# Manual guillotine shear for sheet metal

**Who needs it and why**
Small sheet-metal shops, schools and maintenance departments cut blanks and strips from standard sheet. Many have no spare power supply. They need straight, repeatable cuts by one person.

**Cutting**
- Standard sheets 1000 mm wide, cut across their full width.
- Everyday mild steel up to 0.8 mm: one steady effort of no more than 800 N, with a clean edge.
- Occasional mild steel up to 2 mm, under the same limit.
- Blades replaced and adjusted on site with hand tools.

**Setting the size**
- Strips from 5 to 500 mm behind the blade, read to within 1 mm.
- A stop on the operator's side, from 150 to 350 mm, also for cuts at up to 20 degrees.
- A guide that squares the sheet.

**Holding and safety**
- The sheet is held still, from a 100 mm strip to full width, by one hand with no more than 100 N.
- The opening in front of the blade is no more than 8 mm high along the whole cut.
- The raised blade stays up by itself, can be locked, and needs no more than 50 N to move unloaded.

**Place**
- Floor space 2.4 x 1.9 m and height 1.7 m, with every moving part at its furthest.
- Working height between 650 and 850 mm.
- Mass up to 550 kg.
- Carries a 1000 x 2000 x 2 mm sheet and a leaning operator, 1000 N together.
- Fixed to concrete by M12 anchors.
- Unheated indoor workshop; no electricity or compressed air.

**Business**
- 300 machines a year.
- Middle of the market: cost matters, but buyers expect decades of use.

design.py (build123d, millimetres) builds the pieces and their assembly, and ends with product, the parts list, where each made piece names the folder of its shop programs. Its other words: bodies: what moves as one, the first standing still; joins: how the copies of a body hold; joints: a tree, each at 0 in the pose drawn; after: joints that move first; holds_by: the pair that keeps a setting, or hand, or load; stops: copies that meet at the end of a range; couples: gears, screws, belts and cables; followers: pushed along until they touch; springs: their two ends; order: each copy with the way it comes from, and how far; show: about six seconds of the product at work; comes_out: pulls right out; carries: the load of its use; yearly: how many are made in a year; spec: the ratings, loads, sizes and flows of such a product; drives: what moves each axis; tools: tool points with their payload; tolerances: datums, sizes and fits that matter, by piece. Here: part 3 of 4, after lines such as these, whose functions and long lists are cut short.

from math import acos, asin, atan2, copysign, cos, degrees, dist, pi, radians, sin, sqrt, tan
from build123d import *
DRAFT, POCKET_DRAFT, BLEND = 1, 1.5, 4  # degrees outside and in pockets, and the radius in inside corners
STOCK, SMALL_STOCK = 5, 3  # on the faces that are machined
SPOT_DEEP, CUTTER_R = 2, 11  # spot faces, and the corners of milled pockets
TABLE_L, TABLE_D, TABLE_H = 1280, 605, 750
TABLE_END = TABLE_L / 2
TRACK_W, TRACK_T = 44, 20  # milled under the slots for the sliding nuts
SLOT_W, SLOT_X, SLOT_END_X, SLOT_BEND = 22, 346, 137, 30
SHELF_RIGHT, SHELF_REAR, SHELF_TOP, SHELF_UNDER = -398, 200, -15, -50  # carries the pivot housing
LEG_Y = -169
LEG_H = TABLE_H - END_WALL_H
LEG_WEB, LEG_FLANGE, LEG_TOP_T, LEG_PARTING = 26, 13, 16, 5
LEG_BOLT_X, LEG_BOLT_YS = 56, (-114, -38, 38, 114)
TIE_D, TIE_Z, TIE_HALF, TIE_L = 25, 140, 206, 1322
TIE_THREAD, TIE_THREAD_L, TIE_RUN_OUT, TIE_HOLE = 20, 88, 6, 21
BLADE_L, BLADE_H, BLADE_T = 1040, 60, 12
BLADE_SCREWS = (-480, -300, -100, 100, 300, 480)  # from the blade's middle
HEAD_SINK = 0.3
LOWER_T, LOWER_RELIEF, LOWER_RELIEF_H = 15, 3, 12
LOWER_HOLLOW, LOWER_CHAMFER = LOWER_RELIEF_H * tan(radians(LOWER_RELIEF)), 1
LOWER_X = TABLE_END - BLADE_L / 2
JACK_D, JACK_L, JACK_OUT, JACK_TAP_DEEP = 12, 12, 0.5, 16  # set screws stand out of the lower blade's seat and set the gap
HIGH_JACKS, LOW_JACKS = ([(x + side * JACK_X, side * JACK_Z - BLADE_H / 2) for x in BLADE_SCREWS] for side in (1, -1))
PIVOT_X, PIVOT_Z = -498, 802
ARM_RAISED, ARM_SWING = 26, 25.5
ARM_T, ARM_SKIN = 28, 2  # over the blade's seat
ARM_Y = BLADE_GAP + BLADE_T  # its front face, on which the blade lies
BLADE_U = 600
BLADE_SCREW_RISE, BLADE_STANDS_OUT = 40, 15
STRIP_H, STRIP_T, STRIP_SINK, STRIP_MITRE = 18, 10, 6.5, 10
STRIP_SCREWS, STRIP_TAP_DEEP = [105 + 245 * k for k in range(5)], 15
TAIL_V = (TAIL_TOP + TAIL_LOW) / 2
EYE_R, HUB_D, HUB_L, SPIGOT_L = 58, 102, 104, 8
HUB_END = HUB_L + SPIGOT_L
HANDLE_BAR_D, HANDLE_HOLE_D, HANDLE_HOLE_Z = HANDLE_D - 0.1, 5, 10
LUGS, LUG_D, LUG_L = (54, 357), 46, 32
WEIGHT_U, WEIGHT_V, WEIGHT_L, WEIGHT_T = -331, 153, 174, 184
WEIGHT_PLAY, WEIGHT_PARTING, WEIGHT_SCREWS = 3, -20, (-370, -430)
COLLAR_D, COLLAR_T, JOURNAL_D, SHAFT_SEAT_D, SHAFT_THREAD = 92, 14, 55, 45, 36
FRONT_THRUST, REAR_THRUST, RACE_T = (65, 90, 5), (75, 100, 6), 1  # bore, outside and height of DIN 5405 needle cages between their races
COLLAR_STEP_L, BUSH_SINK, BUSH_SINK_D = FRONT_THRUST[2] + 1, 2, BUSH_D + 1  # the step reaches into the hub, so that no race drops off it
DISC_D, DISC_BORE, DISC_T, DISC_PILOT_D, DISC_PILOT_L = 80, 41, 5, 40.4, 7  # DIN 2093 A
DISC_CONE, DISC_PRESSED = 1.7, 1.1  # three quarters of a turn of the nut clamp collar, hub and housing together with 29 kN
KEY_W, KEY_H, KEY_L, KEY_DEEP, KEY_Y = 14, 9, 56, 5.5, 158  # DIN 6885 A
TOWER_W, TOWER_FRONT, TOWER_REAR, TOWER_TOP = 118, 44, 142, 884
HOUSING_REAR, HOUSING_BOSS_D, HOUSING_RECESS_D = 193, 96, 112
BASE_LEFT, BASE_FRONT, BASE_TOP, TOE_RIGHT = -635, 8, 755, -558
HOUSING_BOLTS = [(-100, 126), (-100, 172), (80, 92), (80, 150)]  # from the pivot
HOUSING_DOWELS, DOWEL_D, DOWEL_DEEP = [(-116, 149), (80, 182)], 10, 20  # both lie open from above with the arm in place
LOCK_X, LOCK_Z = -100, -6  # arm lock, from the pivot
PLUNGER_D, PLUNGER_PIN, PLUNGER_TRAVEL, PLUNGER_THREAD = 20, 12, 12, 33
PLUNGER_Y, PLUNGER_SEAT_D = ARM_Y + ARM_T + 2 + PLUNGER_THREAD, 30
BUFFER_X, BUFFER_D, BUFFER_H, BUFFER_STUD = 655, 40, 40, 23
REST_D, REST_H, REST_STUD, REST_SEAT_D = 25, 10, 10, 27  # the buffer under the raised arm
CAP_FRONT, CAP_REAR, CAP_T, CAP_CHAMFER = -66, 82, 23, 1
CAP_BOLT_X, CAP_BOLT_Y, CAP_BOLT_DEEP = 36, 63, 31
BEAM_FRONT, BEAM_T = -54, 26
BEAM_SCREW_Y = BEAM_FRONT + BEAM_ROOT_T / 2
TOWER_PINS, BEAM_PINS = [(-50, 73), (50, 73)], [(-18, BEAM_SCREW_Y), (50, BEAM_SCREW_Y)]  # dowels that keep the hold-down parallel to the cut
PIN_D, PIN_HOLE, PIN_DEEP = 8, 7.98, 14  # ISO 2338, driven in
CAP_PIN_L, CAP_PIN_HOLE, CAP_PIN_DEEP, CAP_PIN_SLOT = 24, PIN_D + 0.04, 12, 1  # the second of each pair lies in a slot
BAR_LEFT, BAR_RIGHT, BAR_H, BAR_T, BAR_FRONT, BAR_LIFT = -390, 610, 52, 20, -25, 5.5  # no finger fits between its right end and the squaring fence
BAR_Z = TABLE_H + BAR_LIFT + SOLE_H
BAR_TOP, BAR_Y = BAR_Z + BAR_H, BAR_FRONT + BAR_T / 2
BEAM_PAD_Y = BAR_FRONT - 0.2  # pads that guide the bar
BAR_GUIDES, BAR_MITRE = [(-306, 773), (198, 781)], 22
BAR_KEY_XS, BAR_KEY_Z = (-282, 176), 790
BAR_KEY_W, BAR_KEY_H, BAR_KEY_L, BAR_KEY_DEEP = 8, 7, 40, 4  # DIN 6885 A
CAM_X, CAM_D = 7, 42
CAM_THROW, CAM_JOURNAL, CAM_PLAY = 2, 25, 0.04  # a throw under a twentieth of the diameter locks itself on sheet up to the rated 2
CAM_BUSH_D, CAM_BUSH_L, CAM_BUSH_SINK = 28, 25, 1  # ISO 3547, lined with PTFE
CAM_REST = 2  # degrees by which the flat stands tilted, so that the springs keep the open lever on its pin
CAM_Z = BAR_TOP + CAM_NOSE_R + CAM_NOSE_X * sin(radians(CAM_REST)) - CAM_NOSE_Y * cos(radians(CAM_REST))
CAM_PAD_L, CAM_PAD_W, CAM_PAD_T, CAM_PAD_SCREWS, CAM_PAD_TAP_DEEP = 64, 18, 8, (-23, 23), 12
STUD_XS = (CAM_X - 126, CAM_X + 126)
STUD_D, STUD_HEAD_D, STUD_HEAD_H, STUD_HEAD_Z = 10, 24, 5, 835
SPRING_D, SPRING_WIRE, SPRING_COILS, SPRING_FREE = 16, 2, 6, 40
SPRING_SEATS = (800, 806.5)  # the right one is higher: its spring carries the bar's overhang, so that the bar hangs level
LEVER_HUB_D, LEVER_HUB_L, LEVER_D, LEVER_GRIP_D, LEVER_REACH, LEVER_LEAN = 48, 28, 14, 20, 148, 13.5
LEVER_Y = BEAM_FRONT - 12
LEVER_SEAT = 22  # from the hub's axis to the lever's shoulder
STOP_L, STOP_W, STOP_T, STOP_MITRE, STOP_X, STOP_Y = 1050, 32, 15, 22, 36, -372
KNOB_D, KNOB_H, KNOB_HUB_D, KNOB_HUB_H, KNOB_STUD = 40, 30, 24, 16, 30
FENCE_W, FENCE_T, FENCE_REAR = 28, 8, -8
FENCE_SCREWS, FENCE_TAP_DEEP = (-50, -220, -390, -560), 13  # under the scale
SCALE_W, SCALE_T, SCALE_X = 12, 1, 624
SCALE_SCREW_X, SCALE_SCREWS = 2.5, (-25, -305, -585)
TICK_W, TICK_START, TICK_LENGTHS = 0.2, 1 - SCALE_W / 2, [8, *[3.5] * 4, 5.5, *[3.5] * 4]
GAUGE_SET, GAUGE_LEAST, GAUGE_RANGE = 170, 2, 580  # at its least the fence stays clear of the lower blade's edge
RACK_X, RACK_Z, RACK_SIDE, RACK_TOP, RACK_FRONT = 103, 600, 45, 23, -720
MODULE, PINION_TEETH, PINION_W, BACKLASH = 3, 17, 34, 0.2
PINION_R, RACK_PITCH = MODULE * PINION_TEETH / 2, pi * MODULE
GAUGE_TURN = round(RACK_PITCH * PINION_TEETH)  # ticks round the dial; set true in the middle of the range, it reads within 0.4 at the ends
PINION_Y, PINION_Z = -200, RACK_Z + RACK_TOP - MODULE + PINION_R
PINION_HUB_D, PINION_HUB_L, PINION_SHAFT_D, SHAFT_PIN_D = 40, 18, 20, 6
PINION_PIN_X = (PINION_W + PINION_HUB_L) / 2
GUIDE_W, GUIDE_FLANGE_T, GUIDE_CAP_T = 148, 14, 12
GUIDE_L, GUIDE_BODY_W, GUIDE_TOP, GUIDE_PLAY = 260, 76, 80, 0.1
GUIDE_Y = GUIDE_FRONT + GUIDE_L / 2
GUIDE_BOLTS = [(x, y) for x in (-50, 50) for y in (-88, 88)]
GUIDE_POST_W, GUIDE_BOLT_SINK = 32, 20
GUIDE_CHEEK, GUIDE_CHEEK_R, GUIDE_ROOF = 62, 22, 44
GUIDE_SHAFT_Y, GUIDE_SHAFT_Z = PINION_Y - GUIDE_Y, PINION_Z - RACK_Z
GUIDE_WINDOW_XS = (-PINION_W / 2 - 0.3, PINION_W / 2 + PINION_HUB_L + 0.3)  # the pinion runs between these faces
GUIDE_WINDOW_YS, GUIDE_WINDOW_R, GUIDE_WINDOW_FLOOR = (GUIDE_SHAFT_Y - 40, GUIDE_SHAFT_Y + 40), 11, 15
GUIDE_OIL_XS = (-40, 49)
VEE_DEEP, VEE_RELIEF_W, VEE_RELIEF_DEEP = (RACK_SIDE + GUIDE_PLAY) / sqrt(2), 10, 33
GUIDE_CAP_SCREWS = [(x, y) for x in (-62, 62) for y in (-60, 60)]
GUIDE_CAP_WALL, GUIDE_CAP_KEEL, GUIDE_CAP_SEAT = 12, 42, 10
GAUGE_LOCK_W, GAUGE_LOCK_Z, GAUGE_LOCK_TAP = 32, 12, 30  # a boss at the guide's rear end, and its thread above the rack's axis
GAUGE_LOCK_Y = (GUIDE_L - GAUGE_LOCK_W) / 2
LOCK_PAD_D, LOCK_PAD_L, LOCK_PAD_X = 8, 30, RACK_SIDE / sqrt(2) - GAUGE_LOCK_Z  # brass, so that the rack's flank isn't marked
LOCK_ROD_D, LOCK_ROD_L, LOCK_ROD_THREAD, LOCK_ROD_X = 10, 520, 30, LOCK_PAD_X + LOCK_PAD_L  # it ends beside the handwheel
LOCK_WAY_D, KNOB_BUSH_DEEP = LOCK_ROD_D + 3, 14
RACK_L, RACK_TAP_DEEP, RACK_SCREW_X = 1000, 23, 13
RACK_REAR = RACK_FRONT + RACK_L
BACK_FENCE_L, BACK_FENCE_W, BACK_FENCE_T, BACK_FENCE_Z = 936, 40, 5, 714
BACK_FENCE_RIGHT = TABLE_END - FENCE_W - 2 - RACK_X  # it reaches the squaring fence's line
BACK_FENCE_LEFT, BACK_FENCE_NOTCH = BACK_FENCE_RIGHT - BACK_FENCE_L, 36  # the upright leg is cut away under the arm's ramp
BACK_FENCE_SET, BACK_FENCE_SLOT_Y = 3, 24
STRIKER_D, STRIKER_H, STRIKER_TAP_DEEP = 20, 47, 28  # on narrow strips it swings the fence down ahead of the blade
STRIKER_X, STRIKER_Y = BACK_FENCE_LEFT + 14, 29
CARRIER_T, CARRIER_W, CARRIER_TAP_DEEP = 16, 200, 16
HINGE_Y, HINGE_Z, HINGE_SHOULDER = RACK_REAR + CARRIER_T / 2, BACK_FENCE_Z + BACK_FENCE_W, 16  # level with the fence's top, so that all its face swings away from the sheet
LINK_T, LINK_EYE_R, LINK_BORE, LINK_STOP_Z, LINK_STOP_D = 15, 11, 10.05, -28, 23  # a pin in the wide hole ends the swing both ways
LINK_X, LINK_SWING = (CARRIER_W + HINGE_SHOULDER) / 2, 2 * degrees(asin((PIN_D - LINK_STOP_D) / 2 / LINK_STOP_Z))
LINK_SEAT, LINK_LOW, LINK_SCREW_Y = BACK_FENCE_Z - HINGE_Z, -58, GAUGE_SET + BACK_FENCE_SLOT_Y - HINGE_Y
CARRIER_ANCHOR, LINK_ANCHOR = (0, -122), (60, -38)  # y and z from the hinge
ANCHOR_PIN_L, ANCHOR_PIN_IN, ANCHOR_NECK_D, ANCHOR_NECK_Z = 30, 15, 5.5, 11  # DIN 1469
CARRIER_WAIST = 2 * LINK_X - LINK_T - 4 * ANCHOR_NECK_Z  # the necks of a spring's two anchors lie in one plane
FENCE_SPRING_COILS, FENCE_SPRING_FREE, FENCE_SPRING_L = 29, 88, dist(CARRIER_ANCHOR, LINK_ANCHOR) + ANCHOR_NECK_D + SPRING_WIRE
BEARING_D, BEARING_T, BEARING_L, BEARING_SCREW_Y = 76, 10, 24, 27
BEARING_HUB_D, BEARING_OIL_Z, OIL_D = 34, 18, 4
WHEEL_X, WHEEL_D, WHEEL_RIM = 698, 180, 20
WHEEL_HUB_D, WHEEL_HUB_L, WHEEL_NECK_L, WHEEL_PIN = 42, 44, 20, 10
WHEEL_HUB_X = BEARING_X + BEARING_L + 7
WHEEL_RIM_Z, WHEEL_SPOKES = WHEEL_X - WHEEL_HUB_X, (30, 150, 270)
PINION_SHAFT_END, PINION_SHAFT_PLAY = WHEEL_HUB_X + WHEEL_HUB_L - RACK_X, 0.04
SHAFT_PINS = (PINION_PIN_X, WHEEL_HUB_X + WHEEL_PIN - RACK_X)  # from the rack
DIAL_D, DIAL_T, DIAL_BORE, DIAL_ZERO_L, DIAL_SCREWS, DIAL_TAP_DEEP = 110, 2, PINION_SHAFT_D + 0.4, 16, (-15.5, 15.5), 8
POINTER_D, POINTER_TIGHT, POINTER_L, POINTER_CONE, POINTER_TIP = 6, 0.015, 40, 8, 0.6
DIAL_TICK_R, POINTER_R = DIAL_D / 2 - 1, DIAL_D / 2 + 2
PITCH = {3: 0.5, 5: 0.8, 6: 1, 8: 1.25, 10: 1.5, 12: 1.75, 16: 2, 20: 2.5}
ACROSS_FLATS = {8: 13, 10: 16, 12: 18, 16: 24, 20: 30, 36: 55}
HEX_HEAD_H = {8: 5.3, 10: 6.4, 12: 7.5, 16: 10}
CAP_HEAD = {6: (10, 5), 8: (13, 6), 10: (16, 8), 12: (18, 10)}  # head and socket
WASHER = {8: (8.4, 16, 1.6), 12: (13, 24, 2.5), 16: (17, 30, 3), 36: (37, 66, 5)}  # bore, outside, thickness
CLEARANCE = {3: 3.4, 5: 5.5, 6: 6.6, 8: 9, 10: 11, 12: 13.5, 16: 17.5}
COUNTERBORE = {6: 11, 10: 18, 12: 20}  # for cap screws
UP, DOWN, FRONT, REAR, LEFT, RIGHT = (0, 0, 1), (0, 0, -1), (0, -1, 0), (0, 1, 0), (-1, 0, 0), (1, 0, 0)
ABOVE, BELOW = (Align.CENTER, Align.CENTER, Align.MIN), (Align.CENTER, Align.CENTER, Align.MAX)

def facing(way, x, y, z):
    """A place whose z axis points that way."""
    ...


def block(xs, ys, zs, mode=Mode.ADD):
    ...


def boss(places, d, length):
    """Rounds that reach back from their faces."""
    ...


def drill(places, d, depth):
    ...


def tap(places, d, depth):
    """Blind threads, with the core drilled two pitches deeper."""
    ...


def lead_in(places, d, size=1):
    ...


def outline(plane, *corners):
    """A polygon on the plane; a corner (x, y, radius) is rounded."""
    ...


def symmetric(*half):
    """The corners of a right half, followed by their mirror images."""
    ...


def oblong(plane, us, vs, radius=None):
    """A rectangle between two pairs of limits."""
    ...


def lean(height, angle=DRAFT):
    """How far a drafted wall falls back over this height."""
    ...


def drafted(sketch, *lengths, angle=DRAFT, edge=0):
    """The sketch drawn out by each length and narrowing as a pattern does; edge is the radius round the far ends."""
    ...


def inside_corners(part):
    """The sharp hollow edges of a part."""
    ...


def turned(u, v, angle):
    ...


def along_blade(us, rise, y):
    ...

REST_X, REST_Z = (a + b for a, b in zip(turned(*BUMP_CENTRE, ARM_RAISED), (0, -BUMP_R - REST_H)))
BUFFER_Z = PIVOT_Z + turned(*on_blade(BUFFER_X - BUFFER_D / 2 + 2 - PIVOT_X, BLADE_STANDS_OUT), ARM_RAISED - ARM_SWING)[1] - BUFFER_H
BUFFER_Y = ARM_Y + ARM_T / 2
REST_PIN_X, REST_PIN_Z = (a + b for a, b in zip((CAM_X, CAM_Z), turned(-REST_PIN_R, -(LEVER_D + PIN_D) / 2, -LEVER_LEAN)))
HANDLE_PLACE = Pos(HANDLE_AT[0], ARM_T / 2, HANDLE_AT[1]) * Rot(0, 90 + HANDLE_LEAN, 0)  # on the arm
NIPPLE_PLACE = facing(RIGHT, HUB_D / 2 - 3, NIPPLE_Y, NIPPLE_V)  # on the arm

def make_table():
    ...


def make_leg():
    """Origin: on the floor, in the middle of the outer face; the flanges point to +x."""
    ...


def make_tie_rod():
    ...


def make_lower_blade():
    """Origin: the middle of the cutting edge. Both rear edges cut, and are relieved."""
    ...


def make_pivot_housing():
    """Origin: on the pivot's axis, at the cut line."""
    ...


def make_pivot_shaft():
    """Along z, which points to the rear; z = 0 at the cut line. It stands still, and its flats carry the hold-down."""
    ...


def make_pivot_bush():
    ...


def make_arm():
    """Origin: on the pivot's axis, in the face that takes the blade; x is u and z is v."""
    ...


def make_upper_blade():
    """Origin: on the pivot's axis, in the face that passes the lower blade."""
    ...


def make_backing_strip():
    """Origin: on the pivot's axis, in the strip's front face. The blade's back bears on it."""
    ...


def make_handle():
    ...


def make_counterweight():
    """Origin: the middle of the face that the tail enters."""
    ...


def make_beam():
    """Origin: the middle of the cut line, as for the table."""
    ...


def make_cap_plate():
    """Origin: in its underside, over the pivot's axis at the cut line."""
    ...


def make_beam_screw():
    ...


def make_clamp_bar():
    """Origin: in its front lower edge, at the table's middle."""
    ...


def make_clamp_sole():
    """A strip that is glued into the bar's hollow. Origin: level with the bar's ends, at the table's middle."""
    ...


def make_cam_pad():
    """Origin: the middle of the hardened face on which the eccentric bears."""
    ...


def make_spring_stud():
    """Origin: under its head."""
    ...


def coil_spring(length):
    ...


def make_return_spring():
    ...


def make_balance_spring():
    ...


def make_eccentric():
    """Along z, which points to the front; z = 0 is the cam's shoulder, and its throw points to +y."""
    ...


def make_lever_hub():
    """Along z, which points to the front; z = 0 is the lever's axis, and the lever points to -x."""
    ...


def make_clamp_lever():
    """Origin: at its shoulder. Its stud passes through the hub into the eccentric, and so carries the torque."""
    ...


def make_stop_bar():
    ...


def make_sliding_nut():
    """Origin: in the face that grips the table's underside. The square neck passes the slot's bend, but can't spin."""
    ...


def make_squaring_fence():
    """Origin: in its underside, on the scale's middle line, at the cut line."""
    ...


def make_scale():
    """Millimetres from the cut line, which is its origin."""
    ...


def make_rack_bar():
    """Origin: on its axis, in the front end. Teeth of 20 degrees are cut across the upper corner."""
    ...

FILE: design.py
def gauge_guide_casting():
    post_x, post_y = GUIDE_BOLTS[-1]
    half, top, cheek = GUIDE_POST_W / 2, GUIDE_TOP + SMALL_STOCK, GUIDE_CHEEK_R
    left, right = GUIDE_WINDOW_XS[0] + SMALL_STOCK, GUIDE_WINDOW_XS[1] - SMALL_STOCK
    with BuildPart() as casting:
        extrude(outline(Plane.XZ, *symmetric((GUIDE_W / 2, -SMALL_STOCK), (GUIDE_W / 2, GUIDE_FLANGE_T, 4), (GUIDE_BODY_W / 2, GUIDE_FLANGE_T, 8),
                                             (8, GUIDE_ROOF, 8))), amount=GUIDE_L, both=True)
        # Boss for the lock rod
        add(drafted(oblong(Plane.XY, (0, GUIDE_W), (GUIDE_L / 2 - GAUGE_LOCK_W, GUIDE_L)), 2 * GAUGE_LOCK_Z))
        add(drafted(guide_joint(1), GUIDE_TOP), mode=Mode.INTERSECT)
        # Two hangers, each with two posts
        with BuildPart():
            for y in (-post_y, post_y):
                add(drafted(oblong(Plane.XY, (-post_x - half, post_x + half), (y - half, y + half), half - 2), top))
            extrude(outline(Plane.XZ, *symmetric((post_x - half - 4, GUIDE_ROOF + 8, 16), (post_x - half, top))), amount=GUIDE_L, both=True, mode=Mode.SUBTRACT)
        # Two cheeks for the pinion's shaft
        with BuildPart():
            extrude(outline(Plane.YZ, *[(GUIDE_SHAFT_Y + y, *rest) for y, *rest in
                                        symmetric((cheek + 1.5, 0), (cheek, GUIDE_SHAFT_Z + cheek, cheek - 4))]), amount=GUIDE_W, both=True)
            extrude(outline(Plane.XZ, (-GUIDE_CHEEK - 4, 0), (-GUIDE_CHEEK - 2, top), (left - 0.5, top), (left + 1, GUIDE_ROOF + 6, 5),
                            (right - 1, GUIDE_ROOF + 6, 5), (right + 0.5, top), (GUIDE_CHEEK + 2, top), (GUIDE_CHEEK + 4, 0)),
                    amount=GUIDE_L, both=True, mode=Mode.INTERSECT)
        fillet(inside_corners(casting), 3)
        extrude(cast_vee(1), amount=GUIDE_L, both=True, mode=Mode.SUBTRACT)
    return casting.part

def make_gauge_guide():
    """The upper half of the rack's way, with the pinion's bearings. Origin: on the rack's axis, in the guide's middle."""
    bolts = [facing(DOWN, x, y, 0) for x, y in GUIDE_BOLTS]
    with BuildPart() as guide:
        add(gauge_guide_casting())
        block((-GUIDE_W, GUIDE_W), (-GUIDE_L / 2, GUIDE_L / 2), (0, GUIDE_TOP), Mode.INTERSECT)
        extrude(vee(1), amount=GUIDE_L, both=True, mode=Mode.SUBTRACT)
        # Window for the pinion, and bearings 20 H7 with their oil holes
        extrude(oblong(Plane.XY.offset(GUIDE_WINDOW_FLOOR), GUIDE_WINDOW_XS, GUIDE_WINDOW_YS, GUIDE_WINDOW_R), amount=GUIDE_TOP, mode=Mode.SUBTRACT)
        drill([facing(RIGHT, GUIDE_W / 2, GUIDE_SHAFT_Y, GUIDE_SHAFT_Z)], PINION_SHAFT_D, GUIDE_W)
        drill([Pos(x, GUIDE_SHAFT_Y, GUIDE_SHAFT_Z + GUIDE_CHEEK_R) for x in GUIDE_OIL_XS], OIL_D, GUIDE_CHEEK_R)
        drill(bolts, COUNTERBORE[12], GUIDE_BOLT_SINK)
        drill(bolts, CLEARANCE[12], GUIDE_TOP)
        drill([facing(DOWN, x, y, 0) for x, y in GUIDE_CAP_SCREWS], 10, GUIDE_FLANGE_T)
        # The lock rod's thread, whose core runs on to the rack and guides the pad
        for d, depth in ((LOCK_ROD_D, GAUGE_LOCK_TAP), (LOCK_ROD_D - PITCH[LOCK_ROD_D], GUIDE_W / 2)):
            drill([facing(RIGHT, GUIDE_W / 2, GAUGE_LOCK_Y, GAUGE_LOCK_Z)], d, depth)
    return guide.part


def vee(way):
    """The section of one half of the rack's way, relieved for the bar's corner; way is 1 above the joint and -1 below."""
    half = VEE_RELIEF_W / 2
    return outline(Plane.XZ, *symmetric((VEE_DEEP, 0), (half, way * (VEE_DEEP - half)), (half, way * VEE_RELIEF_DEEP)))


def cast_vee(way):
    deep = VEE_DEEP - SMALL_STOCK * sqrt(2)
    return outline(Plane.XZ, (deep + SMALL_STOCK, -way * SMALL_STOCK), (0, way * deep, BLEND), (-deep - SMALL_STOCK, -way * SMALL_STOCK))


def guide_joint(way):
    """The joint face of either half as cast."""
    end = GUIDE_L / 2 + SMALL_STOCK
    return oblong(Plane.XY.offset(-way * SMALL_STOCK), (-GUIDE_W / 2, GUIDE_W / 2), (-end, end))


def guide_cap_casting():
    flank = (RACK_SIDE + 2 * GUIDE_CAP_WALL) / sqrt(2)
    with BuildPart() as casting:
        extrude(outline(Plane.XZ, *symmetric((flank - GUIDE_CAP_KEEL, -GUIDE_CAP_KEEL, 6), (flank - GUIDE_CAP_T, -GUIDE_CAP_T, 8),
                                             (GUIDE_W / 2, -GUIDE_CAP_T), (GUIDE_W / 2, SMALL_STOCK))), amount=GUIDE_L, both=True)
        add(drafted(guide_joint(-1), -GUIDE_TOP), mode=Mode.INTERSECT)
        extrude(cast_vee(-1), amount=GUIDE_L, both=True, mode=Mode.SUBTRACT)
    return casting.part


def make_guide_cap():
    """The lower half of the rack's way. Origin: as for the guide."""
    screws = [facing(DOWN, x, y, -GUIDE_CAP_T) for x, y in GUIDE_CAP_SCREWS]
    with BuildPart() as cap:
        add(guide_cap_casting())
        block((-GUIDE_W, GUIDE_W), (-GUIDE_L / 2, GUIDE_L / 2), (-GUIDE_TOP, 0), Mode.INTERSECT)
        extrude(vee(-1), amount=GUIDE_L, both=True, mode=Mode.SUBTRACT)
        drill([Pos(x, y, 0) for x, y in GUIDE_BOLTS], CLEARANCE[12], GUIDE_CAP_KEEL)  # a key reaches the guide's bolts here
        drill(screws, COUNTERBORE[10], GUIDE_CAP_T - GUIDE_CAP_SEAT)
        drill(screws, CLEARANCE[10], GUIDE_CAP_T)
    return cap.part


def make_lock_rod():
    with BuildPart() as rod:
        Cylinder(LOCK_ROD_D / 2, LOCK_ROD_L, align=ABOVE)
        chamfer(rod.edges().filter_by(GeomType.CIRCLE), 1)
    return rod.part


def make_lock_pad():
    """Along x; origin in the middle of the mitred end, which lies on the rack's flank."""
    with BuildPart() as pad:
        boss([facing(RIGHT, LOCK_PAD_L, 0, 0)], LOCK_PAD_D, LOCK_PAD_L + LOCK_PAD_D)
        split(bisect_by=Plane(origin=(0, 0, 0), z_dir=(1, 0, 1)))
    return pad.part


def make_pinion():
    """Along z; origin in the middle of the teeth."""
    base, root, tip = PINION_R * cos(radians(20)), PINION_R - 1.25 * MODULE, PINION_R + MODULE

    def involute(r):
        return tan(acos(base / r)) - acos(base / r)

    def flank(r):
        return turned(r, 0, degrees((pi * MODULE - BACKLASH) / 4 / PINION_R + involute(PINION_R) - involute(max(r, base))))

    with BuildPart() as pinion:
        with BuildSketch(mode=Mode.PRIVATE) as tooth:
            with BuildLine():
                Line(flank(root - 1), flank(base))
                Spline(*[flank(base + (tip - base) * k / 5) for k in range(6)])
                mirror(about=Plane.XZ)
                for x, y in (flank(root - 1), flank(tip)):
                    Line((x, y), (x, -y))
            make_face()
        with BuildSketch():
            Circle(root)
            with PolarLocations(0, PINION_TEETH):
                add(tooth.sketch)
        extrude(amount=PINION_W / 2, both=True)
        boss([Pos(0, 0, PINION_W / 2 + PINION_HUB_L)], PINION_HUB_D, PINION_HUB_L)
        Hole(PINION_SHAFT_D / 2)
        drill([facing(RIGHT, PINION_HUB_D / 2, 0, PINION_PIN_X)], SHAFT_PIN_D, PINION_HUB_D)
    return pinion.part


def make_pinion_shaft():
    """Along z; origin over the rack."""
    with BuildPart() as shaft:
        with Locations((0, 0, -GUIDE_CHEEK)):
            Cylinder((PINION_SHAFT_D - PINION_SHAFT_PLAY) / 2, PINION_SHAFT_END + GUIDE_CHEEK, align=ABOVE)
        chamfer(shaft.edges().filter_by(GeomType.CIRCLE), 1)
        drill([facing(REAR, 0, PINION_SHAFT_D / 2, z) for z in SHAFT_PINS], SHAFT_PIN_D, PINION_SHAFT_D)
    return shaft.part


def make_shaft_bearing():
    hub = BEARING_HUB_D / 2
    with BuildPart() as bearing:
        revolve(outline(Plane.XZ, (0, 0), (BEARING_D / 2, 0), (BEARING_D / 2, BEARING_T - 1), (BEARING_D / 2 - 1, BEARING_T), (hub, BEARING_T, 2),
                        (hub, BEARING_L - 1), (hub - 1, BEARING_L), (0, BEARING_L)))
        Hole(PINION_SHAFT_D / 2)
        drill([Pos(x, 0, BEARING_T) for x in (-BEARING_SCREW_Y, BEARING_SCREW_Y)], CLEARANCE[8], BEARING_T)
        drill([facing(REAR, 0, hub, BEARING_OIL_Z)], OIL_D, hub)
    return bearing.part


def handwheel_casting():
    rim_r, hub = (WHEEL_D - WHEEL_RIM) / 2, WHEEL_HUB_D / 2 + SMALL_STOCK
    low, high = -SMALL_STOCK, WHEEL_HUB_L + SMALL_STOCK
    with BuildPart() as casting:
        revolve(outline(Plane.XZ, (0, low), (hub - lean(WHEEL_RIM_Z - low), low), (hub, WHEEL_RIM_Z), (hub - lean(high - WHEEL_RIM_Z), high, 6), (0, high)))
        with Locations((0, 0, WHEEL_RIM_Z)):
            Torus(rim_r, WHEEL_RIM / 2)
        for angle in WHEEL_SPOKES:
            with BuildSketch(Plane(origin=(0, 0, WHEEL_RIM_Z), x_dir=(*turned(0, 1, angle), 0), z_dir=(*turned(1, 0, angle), 0))):
                Ellipse(8, 5.5)
            extrude(amount=rim_r)
        fillet(inside_corners(casting), 3)
    return casting.part


def make_handwheel():
    """Along z; origin in the hub's inner face."""
    neck = WHEEL_HUB_D / 2
    with BuildPart() as wheel:
        add(handwheel_casting())
        block((-WHEEL_D, WHEEL_D), (-WHEEL_D, WHEEL_D), (0, WHEEL_HUB_L), Mode.INTERSECT)
        revolve(outline(Plane.XZ, (neck - 1, 0), (neck + 5, 0), (neck + 5, WHEEL_NECK_L + 1), (neck, WHEEL_NECK_L - 4), (neck, 1)), mode=Mode.SUBTRACT)
        Hole(PINION_SHAFT_D / 2)
        drill([facing(REAR, 0, neck, WHEEL_PIN)], SHAFT_PIN_D, WHEEL_HUB_D)
        tap([facing(DOWN, x, 0, 0) for x in DIAL_SCREWS], 3, DIAL_TAP_DEEP)
    return wheel.part


def dial_ticks():
    """Angle and length of each millimetre's tick; the one for the gauge's setting lies on +y, under the pointer."""
    return [(90 + 360 * (GAUGE_SET - mm) / GAUGE_TURN, TICK_LENGTHS[mm % 10] if mm else DIAL_ZERO_L) for mm in range(GAUGE_TURN)]


def make_gauge_dial():
    """It turns with the handwheel, and shows the millimetres between the rack's centimetre ticks."""
    with BuildPart() as dial:
        Cylinder(DIAL_D / 2, DIAL_T, align=ABOVE)
        Hole(DIAL_BORE / 2)
        drill([Pos(x, 0, DIAL_T) for x in DIAL_SCREWS], CLEARANCE[3], DIAL_T)
        ticks = []
        for angle, length in dial_ticks():
            tick = Box(length, TICK_W, 0.3, align=(Align.MAX, Align.CENTER, Align.MAX), mode=Mode.PRIVATE)
            ticks.append(Rot(0, 0, angle) * Pos(DIAL_TICK_R, 0, DIAL_T) * tick)
        add(ticks, mode=Mode.SUBTRACT)
    return dial.part


def make_dial_pointer():
    """Origin: at its tip."""
    r = (POINTER_D + POINTER_TIGHT) / 2
    with BuildPart() as pointer:
        revolve(outline(Plane.XZ, (0, -POINTER_L), (r - 0.5, -POINTER_L), (r, 0.5 - POINTER_L), (r, -POINTER_CONE), (POINTER_TIP / 2, 0), (0, 0)))
    return pointer.part


def carrier_outline(stock=0):
    """A fork on the rack's end; stock is left on the two faces that take the links."""
    end, waist, hinge = CARRIER_W / 2 + stock, CARRIER_WAIST / 2, HINGE_Z - RACK_Z
    low, step, top = hinge + CARRIER_ANCHOR[1] - 14, hinge + LINK_STOP_Z - 14, hinge + LINK_EYE_R
    return outline(Plane.XZ, *symmetric((32, -30, 10), (waist, low, 6), (waist, step, 4), (end, step), (end, top), (end - 28, top, 6),
                                        (waist - 28, step - 8, 20), (waist - 28, low + 22, 20)))


def carrier_places(z, width=CARRIER_W):
    """On both edges of the carrier, at this height from the hinge."""
    return [facing(way, way[0] * width / 2, CARRIER_T / 2, HINGE_Z - RACK_Z + z) for way in (LEFT, RIGHT)]


def make_fence_carrier():
    """Origin: on the rack's axis, in the face that bears on the rack's end."""
    with BuildPart() as carrier:
        extrude(carrier_outline(), amount=-CARRIER_T)
        drill([facing(FRONT, x, 0, 0) for x in (-RACK_SCREW_X, RACK_SCREW_X)], CLEARANCE[10], CARRIER_T)
        tap(carrier_places(0), 8, CARRIER_TAP_DEEP)
        drill(carrier_places(LINK_STOP_Z), PIN_HOLE, PIN_DEEP + 2)
        drill(carrier_places(CARRIER_ANCHOR[1], CARRIER_WAIST), PIN_D, ANCHOR_PIN_IN + 2)
    return carrier.part


def link_outline():
    """y and z from the hinge: a seat for the fence in front, and a tail for the spring behind."""
    nose, (tail_y, tail_z), r = LINK_SCREW_Y - 18, LINK_ANCHOR, LINK_EYE_R
    return outline(Plane.YZ, (nose, LINK_LOW, 4), (20, LINK_LOW, 20), (tail_y + r, tail_z - 10, 6), (tail_y + r, tail_z + 8, 6), (r / 2, r, 10), (-r, r, 10),
                   (-3 * r, LINK_SEAT, 16), (nose, LINK_SEAT))


def link_holes():
    """y, z and diameter of the holes for hinge, stop pin and spring anchor."""
    stop_y, stop_z = turned(0, LINK_STOP_Z, -LINK_SWING)
    return (0, 0, LINK_BORE), (stop_y / 2, (stop_z + LINK_STOP_Z) / 2, LINK_STOP_D), (*LINK_ANCHOR, PIN_D)


def make_fence_link():
    """Origin: on the hinge's axis, in the link's middle."""
    with BuildPart() as link:
        extrude(link_outline(), amount=LINK_T / 2, both=True)
        for y, z, d in link_holes():
            drill([facing(RIGHT, LINK_T / 2, y, z)], d, LINK_T)
        drill([Pos(0, LINK_SCREW_Y, LINK_SEAT)], 8, LINK_SEAT - LINK_LOW)
    return link.part


def fence_spring_ends():
    """Where the hooks of each spring lie round their anchors on carrier and link."""
    low, high, x = Vector(0, *CARRIER_ANCHOR), Vector(0, *LINK_ANCHOR), CARRIER_WAIST / 2 + ANCHOR_NECK_Z
    hook = (high - low).normalized() * (ANCHOR_NECK_D + SPRING_WIRE) / 2
    return [(low - hook + hinge, high + hook + hinge) for hinge in (Vector(RACK_X + side * x, HINGE_Y, HINGE_Z) for side in (-1, 1))]


def make_fence_spring():
    hook = (ANCHOR_NECK_D + SPRING_WIRE) / 2
    with BuildPart() as spring:
        add(coil_spring(FENCE_SPRING_L))
        # The eyes of its hooks
        drill([facing(FRONT, 0, -SPRING_D, z) for z in (hook, FENCE_SPRING_L - hook)], PIN_D, 2 * SPRING_D)
    return spring.part


def make_back_fence():
    """Angle steel; origin in its heel, over the rack. Slots let it be set parallel to the blade, and to the dial's reading."""
    with BuildPart() as fence:
        extrude(outline(Plane.YZ.offset(BACK_FENCE_RIGHT), (0, 0), (BACK_FENCE_W, 0), (BACK_FENCE_W, BACK_FENCE_T), (BACK_FENCE_T, BACK_FENCE_T),
                        (BACK_FENCE_T, BACK_FENCE_W), (0, BACK_FENCE_W)), amount=-BACK_FENCE_L)
        block((BACK_FENCE_LEFT, BACK_FENCE_LEFT + BACK_FENCE_NOTCH), (0, BACK_FENCE_T), (BACK_FENCE_T, BACK_FENCE_W), Mode.SUBTRACT)
        drill([Pos(STRIKER_X, STRIKER_Y, BACK_FENCE_T)], CLEARANCE[8], BACK_FENCE_T)
        with BuildSketch():
            with Locations(*[(x, BACK_FENCE_SLOT_Y) for x in (-LINK_X, LINK_X)]):
                SlotCenterToCenter(BACK_FENCE_SET, CLEARANCE[8], rotation=90)
        extrude(amount=BACK_FENCE_T, mode=Mode.SUBTRACT)
    return fence.part


def striker_section():
    r = STRIKER_D / 2
    with BuildSketch(Plane.XZ) as section:
        with BuildLine():
            post = Polyline((0, STRIKER_H), (0, 0), (r, 0), (r, STRIKER_H - r))
            RadiusArc(post @ 1, post @ 0, -r)
        make_face()
    return section.sketch


def make_fence_striker():
    """Origin: in its foot. The arm's ramp slides on its dome."""
    with BuildPart() as striker:
        revolve(striker_section())
        tap([facing(DOWN, 0, 0, 0)], 8, STRIKER_TAP_DEEP)
    return striker.part


# ---------------------------------------------------------------- bought parts

def socket(top, across, depth):
    with BuildSketch(Plane.XY.offset(top)) as hexagon:
        RegularPolygon(across / 2, 6, major_radius=False)
    extrude(hexagon.sketch, amount=-depth, mode=Mode.SUBTRACT)


def hexagon_body(across, height):
    with BuildSketch() as hexagon:
        RegularPolygon(across / 2, 6, major_radius=False)
    extrude(hexagon.sketch, amount=height)
    r, edge = across / 2 - 0.2, across / 14
    revolve(outline(Plane.XZ, (0, 0), (r, 0), (0.6 * across, edge), (0.6 * across, height - edge), (r, height), (0, height)), mode=Mode.INTERSECT)


def shank(d, length):
    revolve(outline(Plane.XZ, (0, -length), (d / 2 - 0.6, -length), (d / 2, 0.6 - length), (d / 2, 0), (0, 0)))


def make_hex_bolt(d, length):
    with BuildPart() as bolt:  # ISO 4017
        hexagon_body(ACROSS_FLATS[d], HEX_HEAD_H[d])
        shank(d, length)
    return bolt.part


def make_nut(d, height):
    with BuildPart() as nut:  # ISO 4032, ISO 4035
        hexagon_body(ACROSS_FLATS[d], height)
        Hole(d / 2)
    return nut.part


def make_cap_screw(d, length):
    head, key = CAP_HEAD[d]
    with BuildPart() as screw:  # ISO 4762
        Cylinder(head / 2, d, align=ABOVE)
        chamfer(screw.edges().sort_by(Axis.Z)[-1], d / 10)
        shank(d, length)
        socket(d, key, 0.55 * d)
    return screw.part


def make_countersunk_screw(d, length, key):
    with BuildPart() as screw:  # ISO 10642
        Cone(d / 2, 1.12 * d, 0.62 * d, align=BELOW)
        shank(d, length)
        socket(0, key, 0.4 * d)
    return screw.part


def make_button_screw(length):
    with BuildPart() as screw:  # ISO 7380, M3
        with BuildSketch(Plane.XZ):
            with BuildLine():
                rim = Polyline((1.2, 1.65), (0, 1.65), (0, 0), (2.85, 0), (2.85, 0.25))
                RadiusArc(rim @ 1, rim @ 0, -3.7)
            make_face()
        revolve()
        shank(3, length)
        socket(1.65, 2, 1.1)
    return screw.part


def make_set_screw(d, length):
    with BuildPart() as screw:  # ISO 4026
        shank(d, length)
        socket(0, d / 2, 0.45 * d)
    return screw.part


def make_shoulder_screw(length):
    with BuildPart() as screw:  # ISO 7379, shoulder 10, M8
        with Locations((0, 0, length)):
            Cylinder(8, 7, align=ABOVE)
            Cylinder(4.7, 2, align=BELOW)
        chamfer(screw.edges().group_by(Axis.Z)[-1], 0.64)
        socket(length + 7, 5, 4.2)
        Cylinder(5, length - 2, align=ABOVE)
        chamfer(screw.edges().group_by(Axis.Z)[0], 0.3)
        Cylinder(6.25 / 2, 2.8, align=BELOW)
        with Locations((0, 0, -2.8)):
            Cylinder(4, 10.2, align=BELOW)
        chamfer(screw.edges().group_by(Axis.Z)[0], 0.75)
    return screw.part


def make_washer(d):
    bore, outside, thickness = WASHER[d]
    with BuildPart() as washer:  # ISO 7089
        Cylinder(outside / 2, thickness, align=ABOVE)
        Hole(bore / 2)
    return washer.part


def make_spring_washer():
    with BuildPart() as washer:  # DIN 127 B, M16, pressed flat
        Cylinder(27.4 / 2, 3.5, align=ABOVE)
        Hole(16.2 / 2)
        with Locations(Location((11, 0, 1.75), (30, 0, 0))):
            Box(8, 0.8, 14, mode=Mode.SUBTRACT)
    return washer.part


def make_pin(d, length):
    with BuildPart() as pin:  # ISO 2338
        Cylinder(d / 2, length, align=ABOVE)
        chamfer(pin.edges().filter_by(GeomType.CIRCLE), d / 10)
    return pin.part


def make_spring_anchor():
    with BuildPart() as pin:  # DIN 1469; origin where it leaves its hole
        with Locations((0, 0, -ANCHOR_PIN_IN)):
            Cylinder(PIN_D / 2, ANCHOR_PIN_L, align=ABOVE)
        chamfer(pin.edges().filter_by(GeomType.CIRCLE), 0.8)
        revolve(oblong(Plane.XZ, (ANCHOR_NECK_D / 2, PIN_D), (ANCHOR_NECK_Z - 1, ANCHOR_NECK_Z + 1)), mode=Mode.SUBTRACT)
    return pin.part


def make_thrust_race(bore, outside):
    """The race that turns with the arm; the bearing stands on its back."""
    with BuildPart() as race:  # DIN 5405-3
        Cylinder(outside / 2, RACE_T, align=ABOVE)
        Hole(bore / 2)
    return race.part


def make_thrust_cage(bore, outside, height):
    """The cage of needles, with the race that stands still."""
    with BuildPart() as cage:  # DIN 5405-2
        boss([Pos(0, 0, height)], outside, RACE_T)
        boss([Pos(0, 0, height)], outside - 0.6, height - RACE_T)
        Hole(bore / 2 + 0.05)
        lead_in([Pos(0, 0, height)], bore, 0.3)
    return cage.part


def make_disc_spring():
    cone = DISC_CONE - DISC_PRESSED
    with BuildPart() as disc:  # DIN 2093, as pressed
        revolve(outline(Plane.XZ, (DISC_D / 2, 0), (DISC_D / 2, DISC_T, 0.6), (DISC_BORE / 2, DISC_T + cone), (DISC_BORE / 2, cone, 0.6)))
    return disc.part


def make_cam_bush():
    with BuildPart() as bush:  # ISO 3547
        Cylinder(CAM_BUSH_D / 2, CAM_BUSH_L, align=ABOVE)
        Hole(CAM_JOURNAL / 2)
        chamfer(bush.edges().filter_by(GeomType.CIRCLE), 0.3)
        block((0, CAM_BUSH_D), (-0.15, 0.15), (0, CAM_BUSH_L), Mode.SUBTRACT)  # its joint lies to the side, out of the load
    return bush.part


def make_spring_pin():
    with BuildPart() as pin:  # ISO 8752, 6 x 40
        Cylinder(3, 40, align=BELOW)
        chamfer(pin.edges().filter_by(GeomType.CIRCLE), 1.3, 0.6)
        Hole(1.8)
        block((-0.36, 0.36), (-3, 0), (-40, 0), Mode.SUBTRACT)
    return pin.part


def make_key(width, height, length):
    with BuildPart() as key:  # DIN 6885 A
        with BuildSketch():
            SlotOverall(length, width)
        extrude(amount=height)
        chamfer(key.edges().filter_by(Plane.XY), 0.4)
    return key.part


def make_grease_nipple():
    with BuildPart() as nipple:  # DIN 71412 A, M8 x 1
        shank(8, 5.5)
        with BuildSketch():
            RegularPolygon(4.5, 6, major_radius=False, rotation=30)
        extrude(amount=3)
        revolve(outline(Plane.XZ, (0, 3), (3, 3), (2.45, 4.4), (2.45, 5.8), (3.25, 6.8), (3.25, 7.9), (1.6, 10.5), (0, 10.5)))
        drill([Pos(0, 0, 10.5)], 2, 0.5)
        with Locations((0, 0, 9.6)):
            Sphere(0.9)
        drill([facing(DOWN, 0, 0, -5.5)], 2.5, 8.5)
    return nipple.part


def make_plunger_body():
    with BuildPart() as body:
        hexagon_body(22, 10)
        shank(PLUNGER_D, PLUNGER_THREAD)
        Hole(PLUNGER_PIN / 2 + 0.03)
    return body.part


def make_plunger_pin():
    tip, r = -PLUNGER_THREAD - PLUNGER_TRAVEL, PLUNGER_PIN / 2
    with BuildPart() as pin:
        revolve(outline(Plane.XZ, (0, tip), (r - 1, tip), (r, tip + 1), (r, 10), (10, 10), (10, 22, 8), (16.5, 29, 3), (16.5, 35, 3), (8, 42, 10), (0, 42)))
    return pin.part


def make_knob():
    with BuildPart() as knob:
        with BuildSketch(Plane.XY.offset(KNOB_HUB_H)) as star:
            Circle(KNOB_D / 2)
            with PolarLocations(KNOB_D * 0.62, 6):
                Circle(KNOB_D * 0.2, mode=Mode.SUBTRACT)
            fillet(star.vertices(), 3)
        extrude(amount=KNOB_H - KNOB_HUB_H)
        with Locations((0, 0, KNOB_H - KNOB_D)):
            Sphere(KNOB_D, mode=Mode.INTERSECT)
        Cylinder(KNOB_HUB_D / 2, KNOB_HUB_H, align=ABOVE)
        Cylinder(6, KNOB_HUB_H, align=ABOVE, mode=Mode.SUBTRACT)
    return knob.part


def make_knob_stud():
    with BuildPart() as stud:
        Cylinder(6, KNOB_HUB_H, align=ABOVE)
        shank(10, KNOB_STUD)
    return stud.part


def make_knob_bush():
    with BuildPart() as bush:
        Cylinder(6, KNOB_HUB_H, align=ABOVE)
        Cylinder(LOCK_ROD_D / 2, KNOB_BUSH_DEEP + 1, align=ABOVE, mode=Mode.SUBTRACT)
    return bush.part


def make_buffer(d, height):
    with BuildPart() as buffer:
        with Locations((0, 0, 2)):
            Cylinder(d / 2, height - 2, align=ABOVE)
        fillet(buffer.edges().sort_by(Axis.Z)[-1], 2)
    return buffer.part


def make_buffer_stud(d, thread_d, length):
    with BuildPart() as stud:
        Cylinder(d / 2, 2, align=ABOVE)
        shank(thread_d, length)
    return stud.part


if __name__ == "__main__":
    leg, tie_rod, tie_nut, pivot_nut = make_leg(), make_tie_rod(), make_nut(TIE_THREAD, 18), make_nut(SHAFT_THREAD, 18)
    bolt_12, bolt_16, washer_8, washer_12, washer_16 = make_hex_bolt(12, 35), make_hex_bolt(16, 55), make_washer(8), make_washer(12), make_washer(16)
    blade_screw, weight_screw, screw_5 = make_countersunk_screw(12, 35, 8), make_countersunk_screw(12, 100, 8), make_countersunk_screw(5, 16, 3)
    screw_6, screw_8, screw_12 = make_cap_screw(6, 16), make_cap_screw(8, 20), make_cap_screw(12, 80)
    guide_cap_screw, carrier_screw = make_cap_screw(10, 25), make_cap_screw(10, 35)
    handle_screw, guide_screw, hinge_screw = make_set_screw(8, 8), make_shoulder_screw(10), make_shoulder_screw(HINGE_SHOULDER)
    dowel, cap_pin, stop_pin = make_pin(DOWEL_D, 40), make_pin(PIN_D, CAP_PIN_L), make_pin(PIN_D, 32)
    hub_pin, spring_washer, spring_anchor = make_spring_pin(), make_spring_washer(), make_spring_anchor()
    bush, jack_screw, spring_stud, bar_key = make_pivot_bush(), make_set_screw(JACK_D, JACK_L), make_spring_stud(), make_key(BAR_KEY_W, BAR_KEY_H, BAR_KEY_L)
    knob, knob_stud, sliding_nut, scale_screw, dial_screw = make_knob(), make_knob_stud(), make_sliding_nut(), make_button_screw(5), make_button_screw(8)
    fence_link, fence_spring, pointer = make_fence_link(), make_fence_spring(), make_dial_pointer()

    top = Pos(0, 0, TABLE_H)
    pivot = Pos(PIVOT_X, 0, PIVOT_Z)
    arm = pivot * Rot(0, -ARM_RAISED, 0) * Pos(0, ARM_Y, 0)
    lever = facing(FRONT, CAM_X, LEVER_Y, CAM_Z) * Rot(0, 0, -LEVER_LEAN)
    guide = Pos(RACK_X, GUIDE_Y, RACK_Z)
    plunger = pivot * facing(REAR, LOCK_X, PLUNGER_Y, LOCK_Z)
    tie_ys = (LEG_Y - TIE_HALF, LEG_Y + TIE_HALF)
    leg_bolts = [facing(DOWN, side * (TABLE_END - LEG_BOLT_X), LEG_Y + y, LEG_H - LEG_TOP_T) for side in (-1, 1) for y in LEG_BOLT_YS]
    housing_bolts = [Pos(PIVOT_X + x, y, BASE_TOP - SPOT_DEEP) for x, y in HOUSING_BOLTS]
    cap_bolts = [Pos(PIVOT_X + x, CAP_BOLT_Y, TOWER_TOP + CAP_T) for x in (-CAP_BOLT_X, CAP_BOLT_X)]
    stop_knobs = [Pos(x, STOP_Y, TABLE_H + STOP_T) for x in (-SLOT_X, SLOT_X)]
    front_thrust, rear_thrust = arm * facing(FRONT, 0, 0, 0), arm * facing(REAR, 0, HUB_L, 0)
    pivot_washer = pivot * facing(REAR, 0, HOUSING_REAR + DISC_T + DISC_CONE - DISC_PRESSED, 0)
    gauge_knob = guide * facing(RIGHT, LOCK_ROD_X + LOCK_ROD_L - KNOB_BUSH_DEEP, GAUGE_LOCK_Y, GAUGE_LOCK_Z)
    rack, carrier, hinge = Pos(RACK_X, RACK_FRONT, RACK_Z), Pos(RACK_X, RACK_REAR, RACK_Z), Pos(RACK_X, HINGE_Y, HINGE_Z)
    wheel = facing(RIGHT, WHEEL_HUB_X, PINION_Y, PINION_Z)
    back_fence_screws = [Pos(RACK_X + x, GAUGE_SET + BACK_FENCE_SLOT_Y, BACK_FENCE_Z + BACK_FENCE_T) for x in (-LINK_X, LINK_X)]
    striker = Pos(RACK_X + STRIKER_X, GAUGE_SET + STRIKER_Y, BACK_FENCE_Z)
    lower_heads = -LOWER_HOLLOW - HEAD_SINK

    assembly = Compound(children=[
        top * make_table(),  # Table-1
        Pos(-TABLE_END, LEG_Y, 0) * leg,  # Leg-1
        Pos(TABLE_END, LEG_Y, 0) * Rot(0, 0, 180) * leg,  # Leg-2
        *[facing(RIGHT, 0, y, TIE_Z) * tie_rod for y in tie_ys],  # Tie rod
        *[facing(way, way[0] * (LEG_WEB - SPOT_DEEP - TABLE_END), y, TIE_Z) * tie_nut for way in (RIGHT, LEFT) for y in tie_ys],  # Tie rod nut
        *[facing(way, way[0] * (TABLE_END - SPOT_DEEP), y, TIE_Z) * tie_nut for way in (LEFT, RIGHT) for y in tie_ys],  # Tie rod nut
        *[place * washer_12 for place in leg_bolts],  # Leg washer
        *[place * Pos(0, 0, WASHER[12][2]) * bolt_12 for place in leg_bolts],  # Leg bolt
        Pos(LOWER_X, 0, TABLE_H) * make_lower_blade(),  # Lower blade-1
        *[top * facing(REAR, LOWER_X + x, lower_heads, -BLADE_H / 2) * blade_screw for x in BLADE_SCREWS],  # Lower blade screw
        *[top * facing(REAR, LOWER_X + x, -LOWER_T, z) * jack_screw for x, z in HIGH_JACKS + LOW_JACKS],  # Jack screw

        Pos(BUFFER_X, BUFFER_Y, BUFFER_Z) * make_buffer(BUFFER_D, BUFFER_H),  # Buffer-1
        Pos(BUFFER_X, BUFFER_Y, BUFFER_Z) * make_buffer_stud(BUFFER_D, 8, BUFFER_STUD),  # Buffer stud-1

        pivot * make_pivot_housing(),  # Pivot housing-1
        *[Pos(PIVOT_X + x, y, TABLE_H + SHELF_TOP - DOWEL_DEEP) * dowel for x, y in HOUSING_DOWELS],  # Housing dowel
        *[place * washer_16 for place in housing_bolts],  # Housing washer
        *[place * Pos(0, 0, WASHER[16][2]) * bolt_16 for place in housing_bolts],  # Housing bolt
        pivot * facing(REAR, 0, 0, 0) * make_pivot_shaft(),  # Pivot shaft-1
        pivot * Pos(0, KEY_Y, SHAFT_SEAT_D / 2 - KEY_DEEP) * Rot(0, 0, 90) * make_key(KEY_W, KEY_H, KEY_L),  # Pivot key-1
        pivot * facing(REAR, 0, HOUSING_REAR, 0) * make_disc_spring(),  # Pivot disc spring-1
        pivot_washer * make_washer(SHAFT_THREAD),  # Pivot washer-1
        *[pivot_washer * Pos(0, 0, WASHER[SHAFT_THREAD][2] + y) * pivot_nut for y in (0, 18)],  # Pivot nut
        front_thrust * make_thrust_race(*FRONT_THRUST[:2]),  # Front thrust race-1
        front_thrust * make_thrust_cage(*FRONT_THRUST),  # Front thrust bearing-1
        rear_thrust * make_thrust_race(*REAR_THRUST[:2]),  # Rear thrust race-1
        rear_thrust * make_thrust_cage(*REAR_THRUST),  # Rear thrust bearing-1
        pivot * Pos(REST_X, BUFFER_Y, REST_Z) * make_buffer(REST_D, REST_H),  # Rest buffer-1
        pivot * Pos(REST_X, BUFFER_Y, REST_Z) * make_buffer_stud(REST_D, 6, REST_STUD),  # Rest buffer stud-1
        plunger * make_plunger_body(),  # Lock plunger body-1
        plunger * make_plunger_pin(),  # Lock plunger pin-1

        arm * make_arm(),  # Blade arm-1
        *[arm * place * bush for place in (facing(FRONT, 0, BUSH_SINK, 0), facing(REAR, 0, HUB_END, 0))],  # Pivot bush
        arm * NIPPLE_PLACE * make_grease_nipple(),  # Grease nipple-1
        arm * Pos(0, -BLADE_T, 0) * make_upper_blade(),  # Upper blade-1
        *[arm * place * blade_screw for place in along_blade([BLADE_U + u for u in BLADE_SCREWS], BLADE_SCREW_RISE, HEAD_SINK - BLADE_T)],  # Upper blade screw
        arm * Pos(0, -STRIP_T, 0) * make_backing_strip(),  # Backing strip-1
        *[arm * place * screw_6 for place in along_blade(STRIP_SCREWS, BLADE_H + STRIP_H / 2, STRIP_SINK - STRIP_T)],  # Strip screw
        arm * HANDLE_PLACE * make_handle(),  # Handle-1
        *[arm * HANDLE_PLACE * facing(FRONT, 0, -HANDLE_BAR_D / 2 - 8, along) * handle_screw for along in LUGS],  # Handle screw
        arm * Pos(WEIGHT_U, ARM_T / 2, WEIGHT_V) * make_counterweight(),  # Counterweight-1
        *[arm * facing(REAR, u, (ARM_T + WEIGHT_T) / 2 - HEAD_SINK, TAIL_V) * weight_screw for u in WEIGHT_SCREWS],  # Weight screw

        top * make_beam(),  # Hold-down beam-1
        Pos(PIVOT_X, 0, TOWER_TOP) * make_cap_plate(),  # Cap plate-1
        *[Pos(PIVOT_X + x, y, TOWER_TOP - PIN_DEEP) * cap_pin for x, y in TOWER_PINS + BEAM_PINS],  # Cap dowel
        *[place * washer_16 for place in cap_bolts],  # Cap washer
        *[place * Pos(0, 0, WASHER[16][2]) * spring_washer for place in cap_bolts],  # Cap lock washer
        *[place * Pos(0, 0, WASHER[16][2] + 3.5) * bolt_16 for place in cap_bolts],  # Cap bolt
        Pos(PIVOT_X, BEAM_SCREW_Y, TOWER_TOP + CAP_T) * make_beam_screw(),  # Beam screw-1
        Pos(0, BAR_FRONT, BAR_Z) * make_clamp_bar(),  # Clamp bar-1
        Pos(0, BAR_Y, BAR_Z) * make_clamp_sole(),  # Clamp sole-1
        Pos(CAM_X, BAR_Y, BAR_TOP) * make_cam_pad(),  # Cam pad-1
        *[Pos(CAM_X + x, BAR_Y, BAR_TOP - HEAD_SINK) * screw_5 for x in CAM_PAD_SCREWS],  # Cam pad screw
        *[facing(REAR, x, BEAM_PAD_Y - BAR_KEY_DEEP, BAR_KEY_Z) * Rot(0, 0, 90) * bar_key for x in BAR_KEY_XS],  # Guide key
        *[facing(REAR, x, BEAM_PAD_Y, z) * guide_screw for x, z in BAR_GUIDES],  # Guide screw
        *[Pos(x, BAR_Y, STUD_HEAD_Z) * spring_stud for x in STUD_XS],  # Spring stud
        Pos(STUD_XS[0], BAR_Y, SPRING_SEATS[0]) * make_return_spring(),  # Return spring-1
        Pos(STUD_XS[1], BAR_Y, SPRING_SEATS[1]) * make_balance_spring(),  # Balance spring-1
        facing(FRONT, CAM_X, BEAM_PAD_Y - CAM_BUSH_SINK, CAM_Z) * make_cam_bush(),  # Cam bush-1
        facing(FRONT, CAM_X, BEAM_PAD_Y, CAM_Z) * Rot(0, 0, -CAM_REST) * make_eccentric(),  # Eccentric-1
        lever * make_lever_hub(),  # Lever hub-1
        lever * facing(LEFT, -LEVER_SEAT, 0, 0) * make_clamp_lever(),  # Clamp lever-1
        facing(FRONT, REST_PIN_X, BEAM_FRONT + PIN_DEEP, REST_PIN_Z) * stop_pin,  # Lever rest pin-1

        Pos(STOP_X, STOP_Y, TABLE_H) * make_stop_bar(),  # Stop bar-1
        *[Pos(x, STOP_Y, TABLE_H - TRACK_T) * sliding_nut for x in (-SLOT_X, SLOT_X)],  # Sliding nut
        *[place * knob for place in stop_knobs],  # Knob
        *[place * knob_stud for place in stop_knobs],  # Knob stud
        Pos(SCALE_X, 0, TABLE_H) * make_squaring_fence(),  # Squaring fence-1
        *[Pos(SCALE_X, y, TABLE_H + FENCE_T - SCALE_T - HEAD_SINK) * screw_5 for y in FENCE_SCREWS],  # Fence screw
        Pos(SCALE_X, 0, TABLE_H + FENCE_T - SCALE_T) * make_scale(),  # Scale-1
        *[Pos(SCALE_X + SCALE_SCREW_X, y, TABLE_H + FENCE_T) * scale_screw for y in SCALE_SCREWS],  # Scale screw

        guide * make_gauge_guide(),  # Gauge guide-1
        *[guide * facing(DOWN, x, y, GUIDE_BOLT_SINK) * screw_12 for x, y in GUIDE_BOLTS],  # Guide bolt
        guide * make_guide_cap(),  # Guide cap-1
        *[guide * facing(DOWN, x, y, -GUIDE_CAP_SEAT) * guide_cap_screw for x, y in GUIDE_CAP_SCREWS],  # Guide cap screw
        guide * Pos(LOCK_PAD_X, GAUGE_LOCK_Y, GAUGE_LOCK_Z) * make_lock_pad(),  # Lock pad-1
        guide * facing(RIGHT, LOCK_ROD_X, GAUGE_LOCK_Y, GAUGE_LOCK_Z) * make_lock_rod(),  # Lock rod-1
        gauge_knob * Pos(0, 0, -5) * make_nut(LOCK_ROD_D, 5),  # Gauge knob nut-1
        gauge_knob * make_knob(),  # Gauge knob-1
        gauge_knob * make_knob_bush(),  # Gauge knob bush-1
        rack * make_rack_bar(),  # Rack bar-1
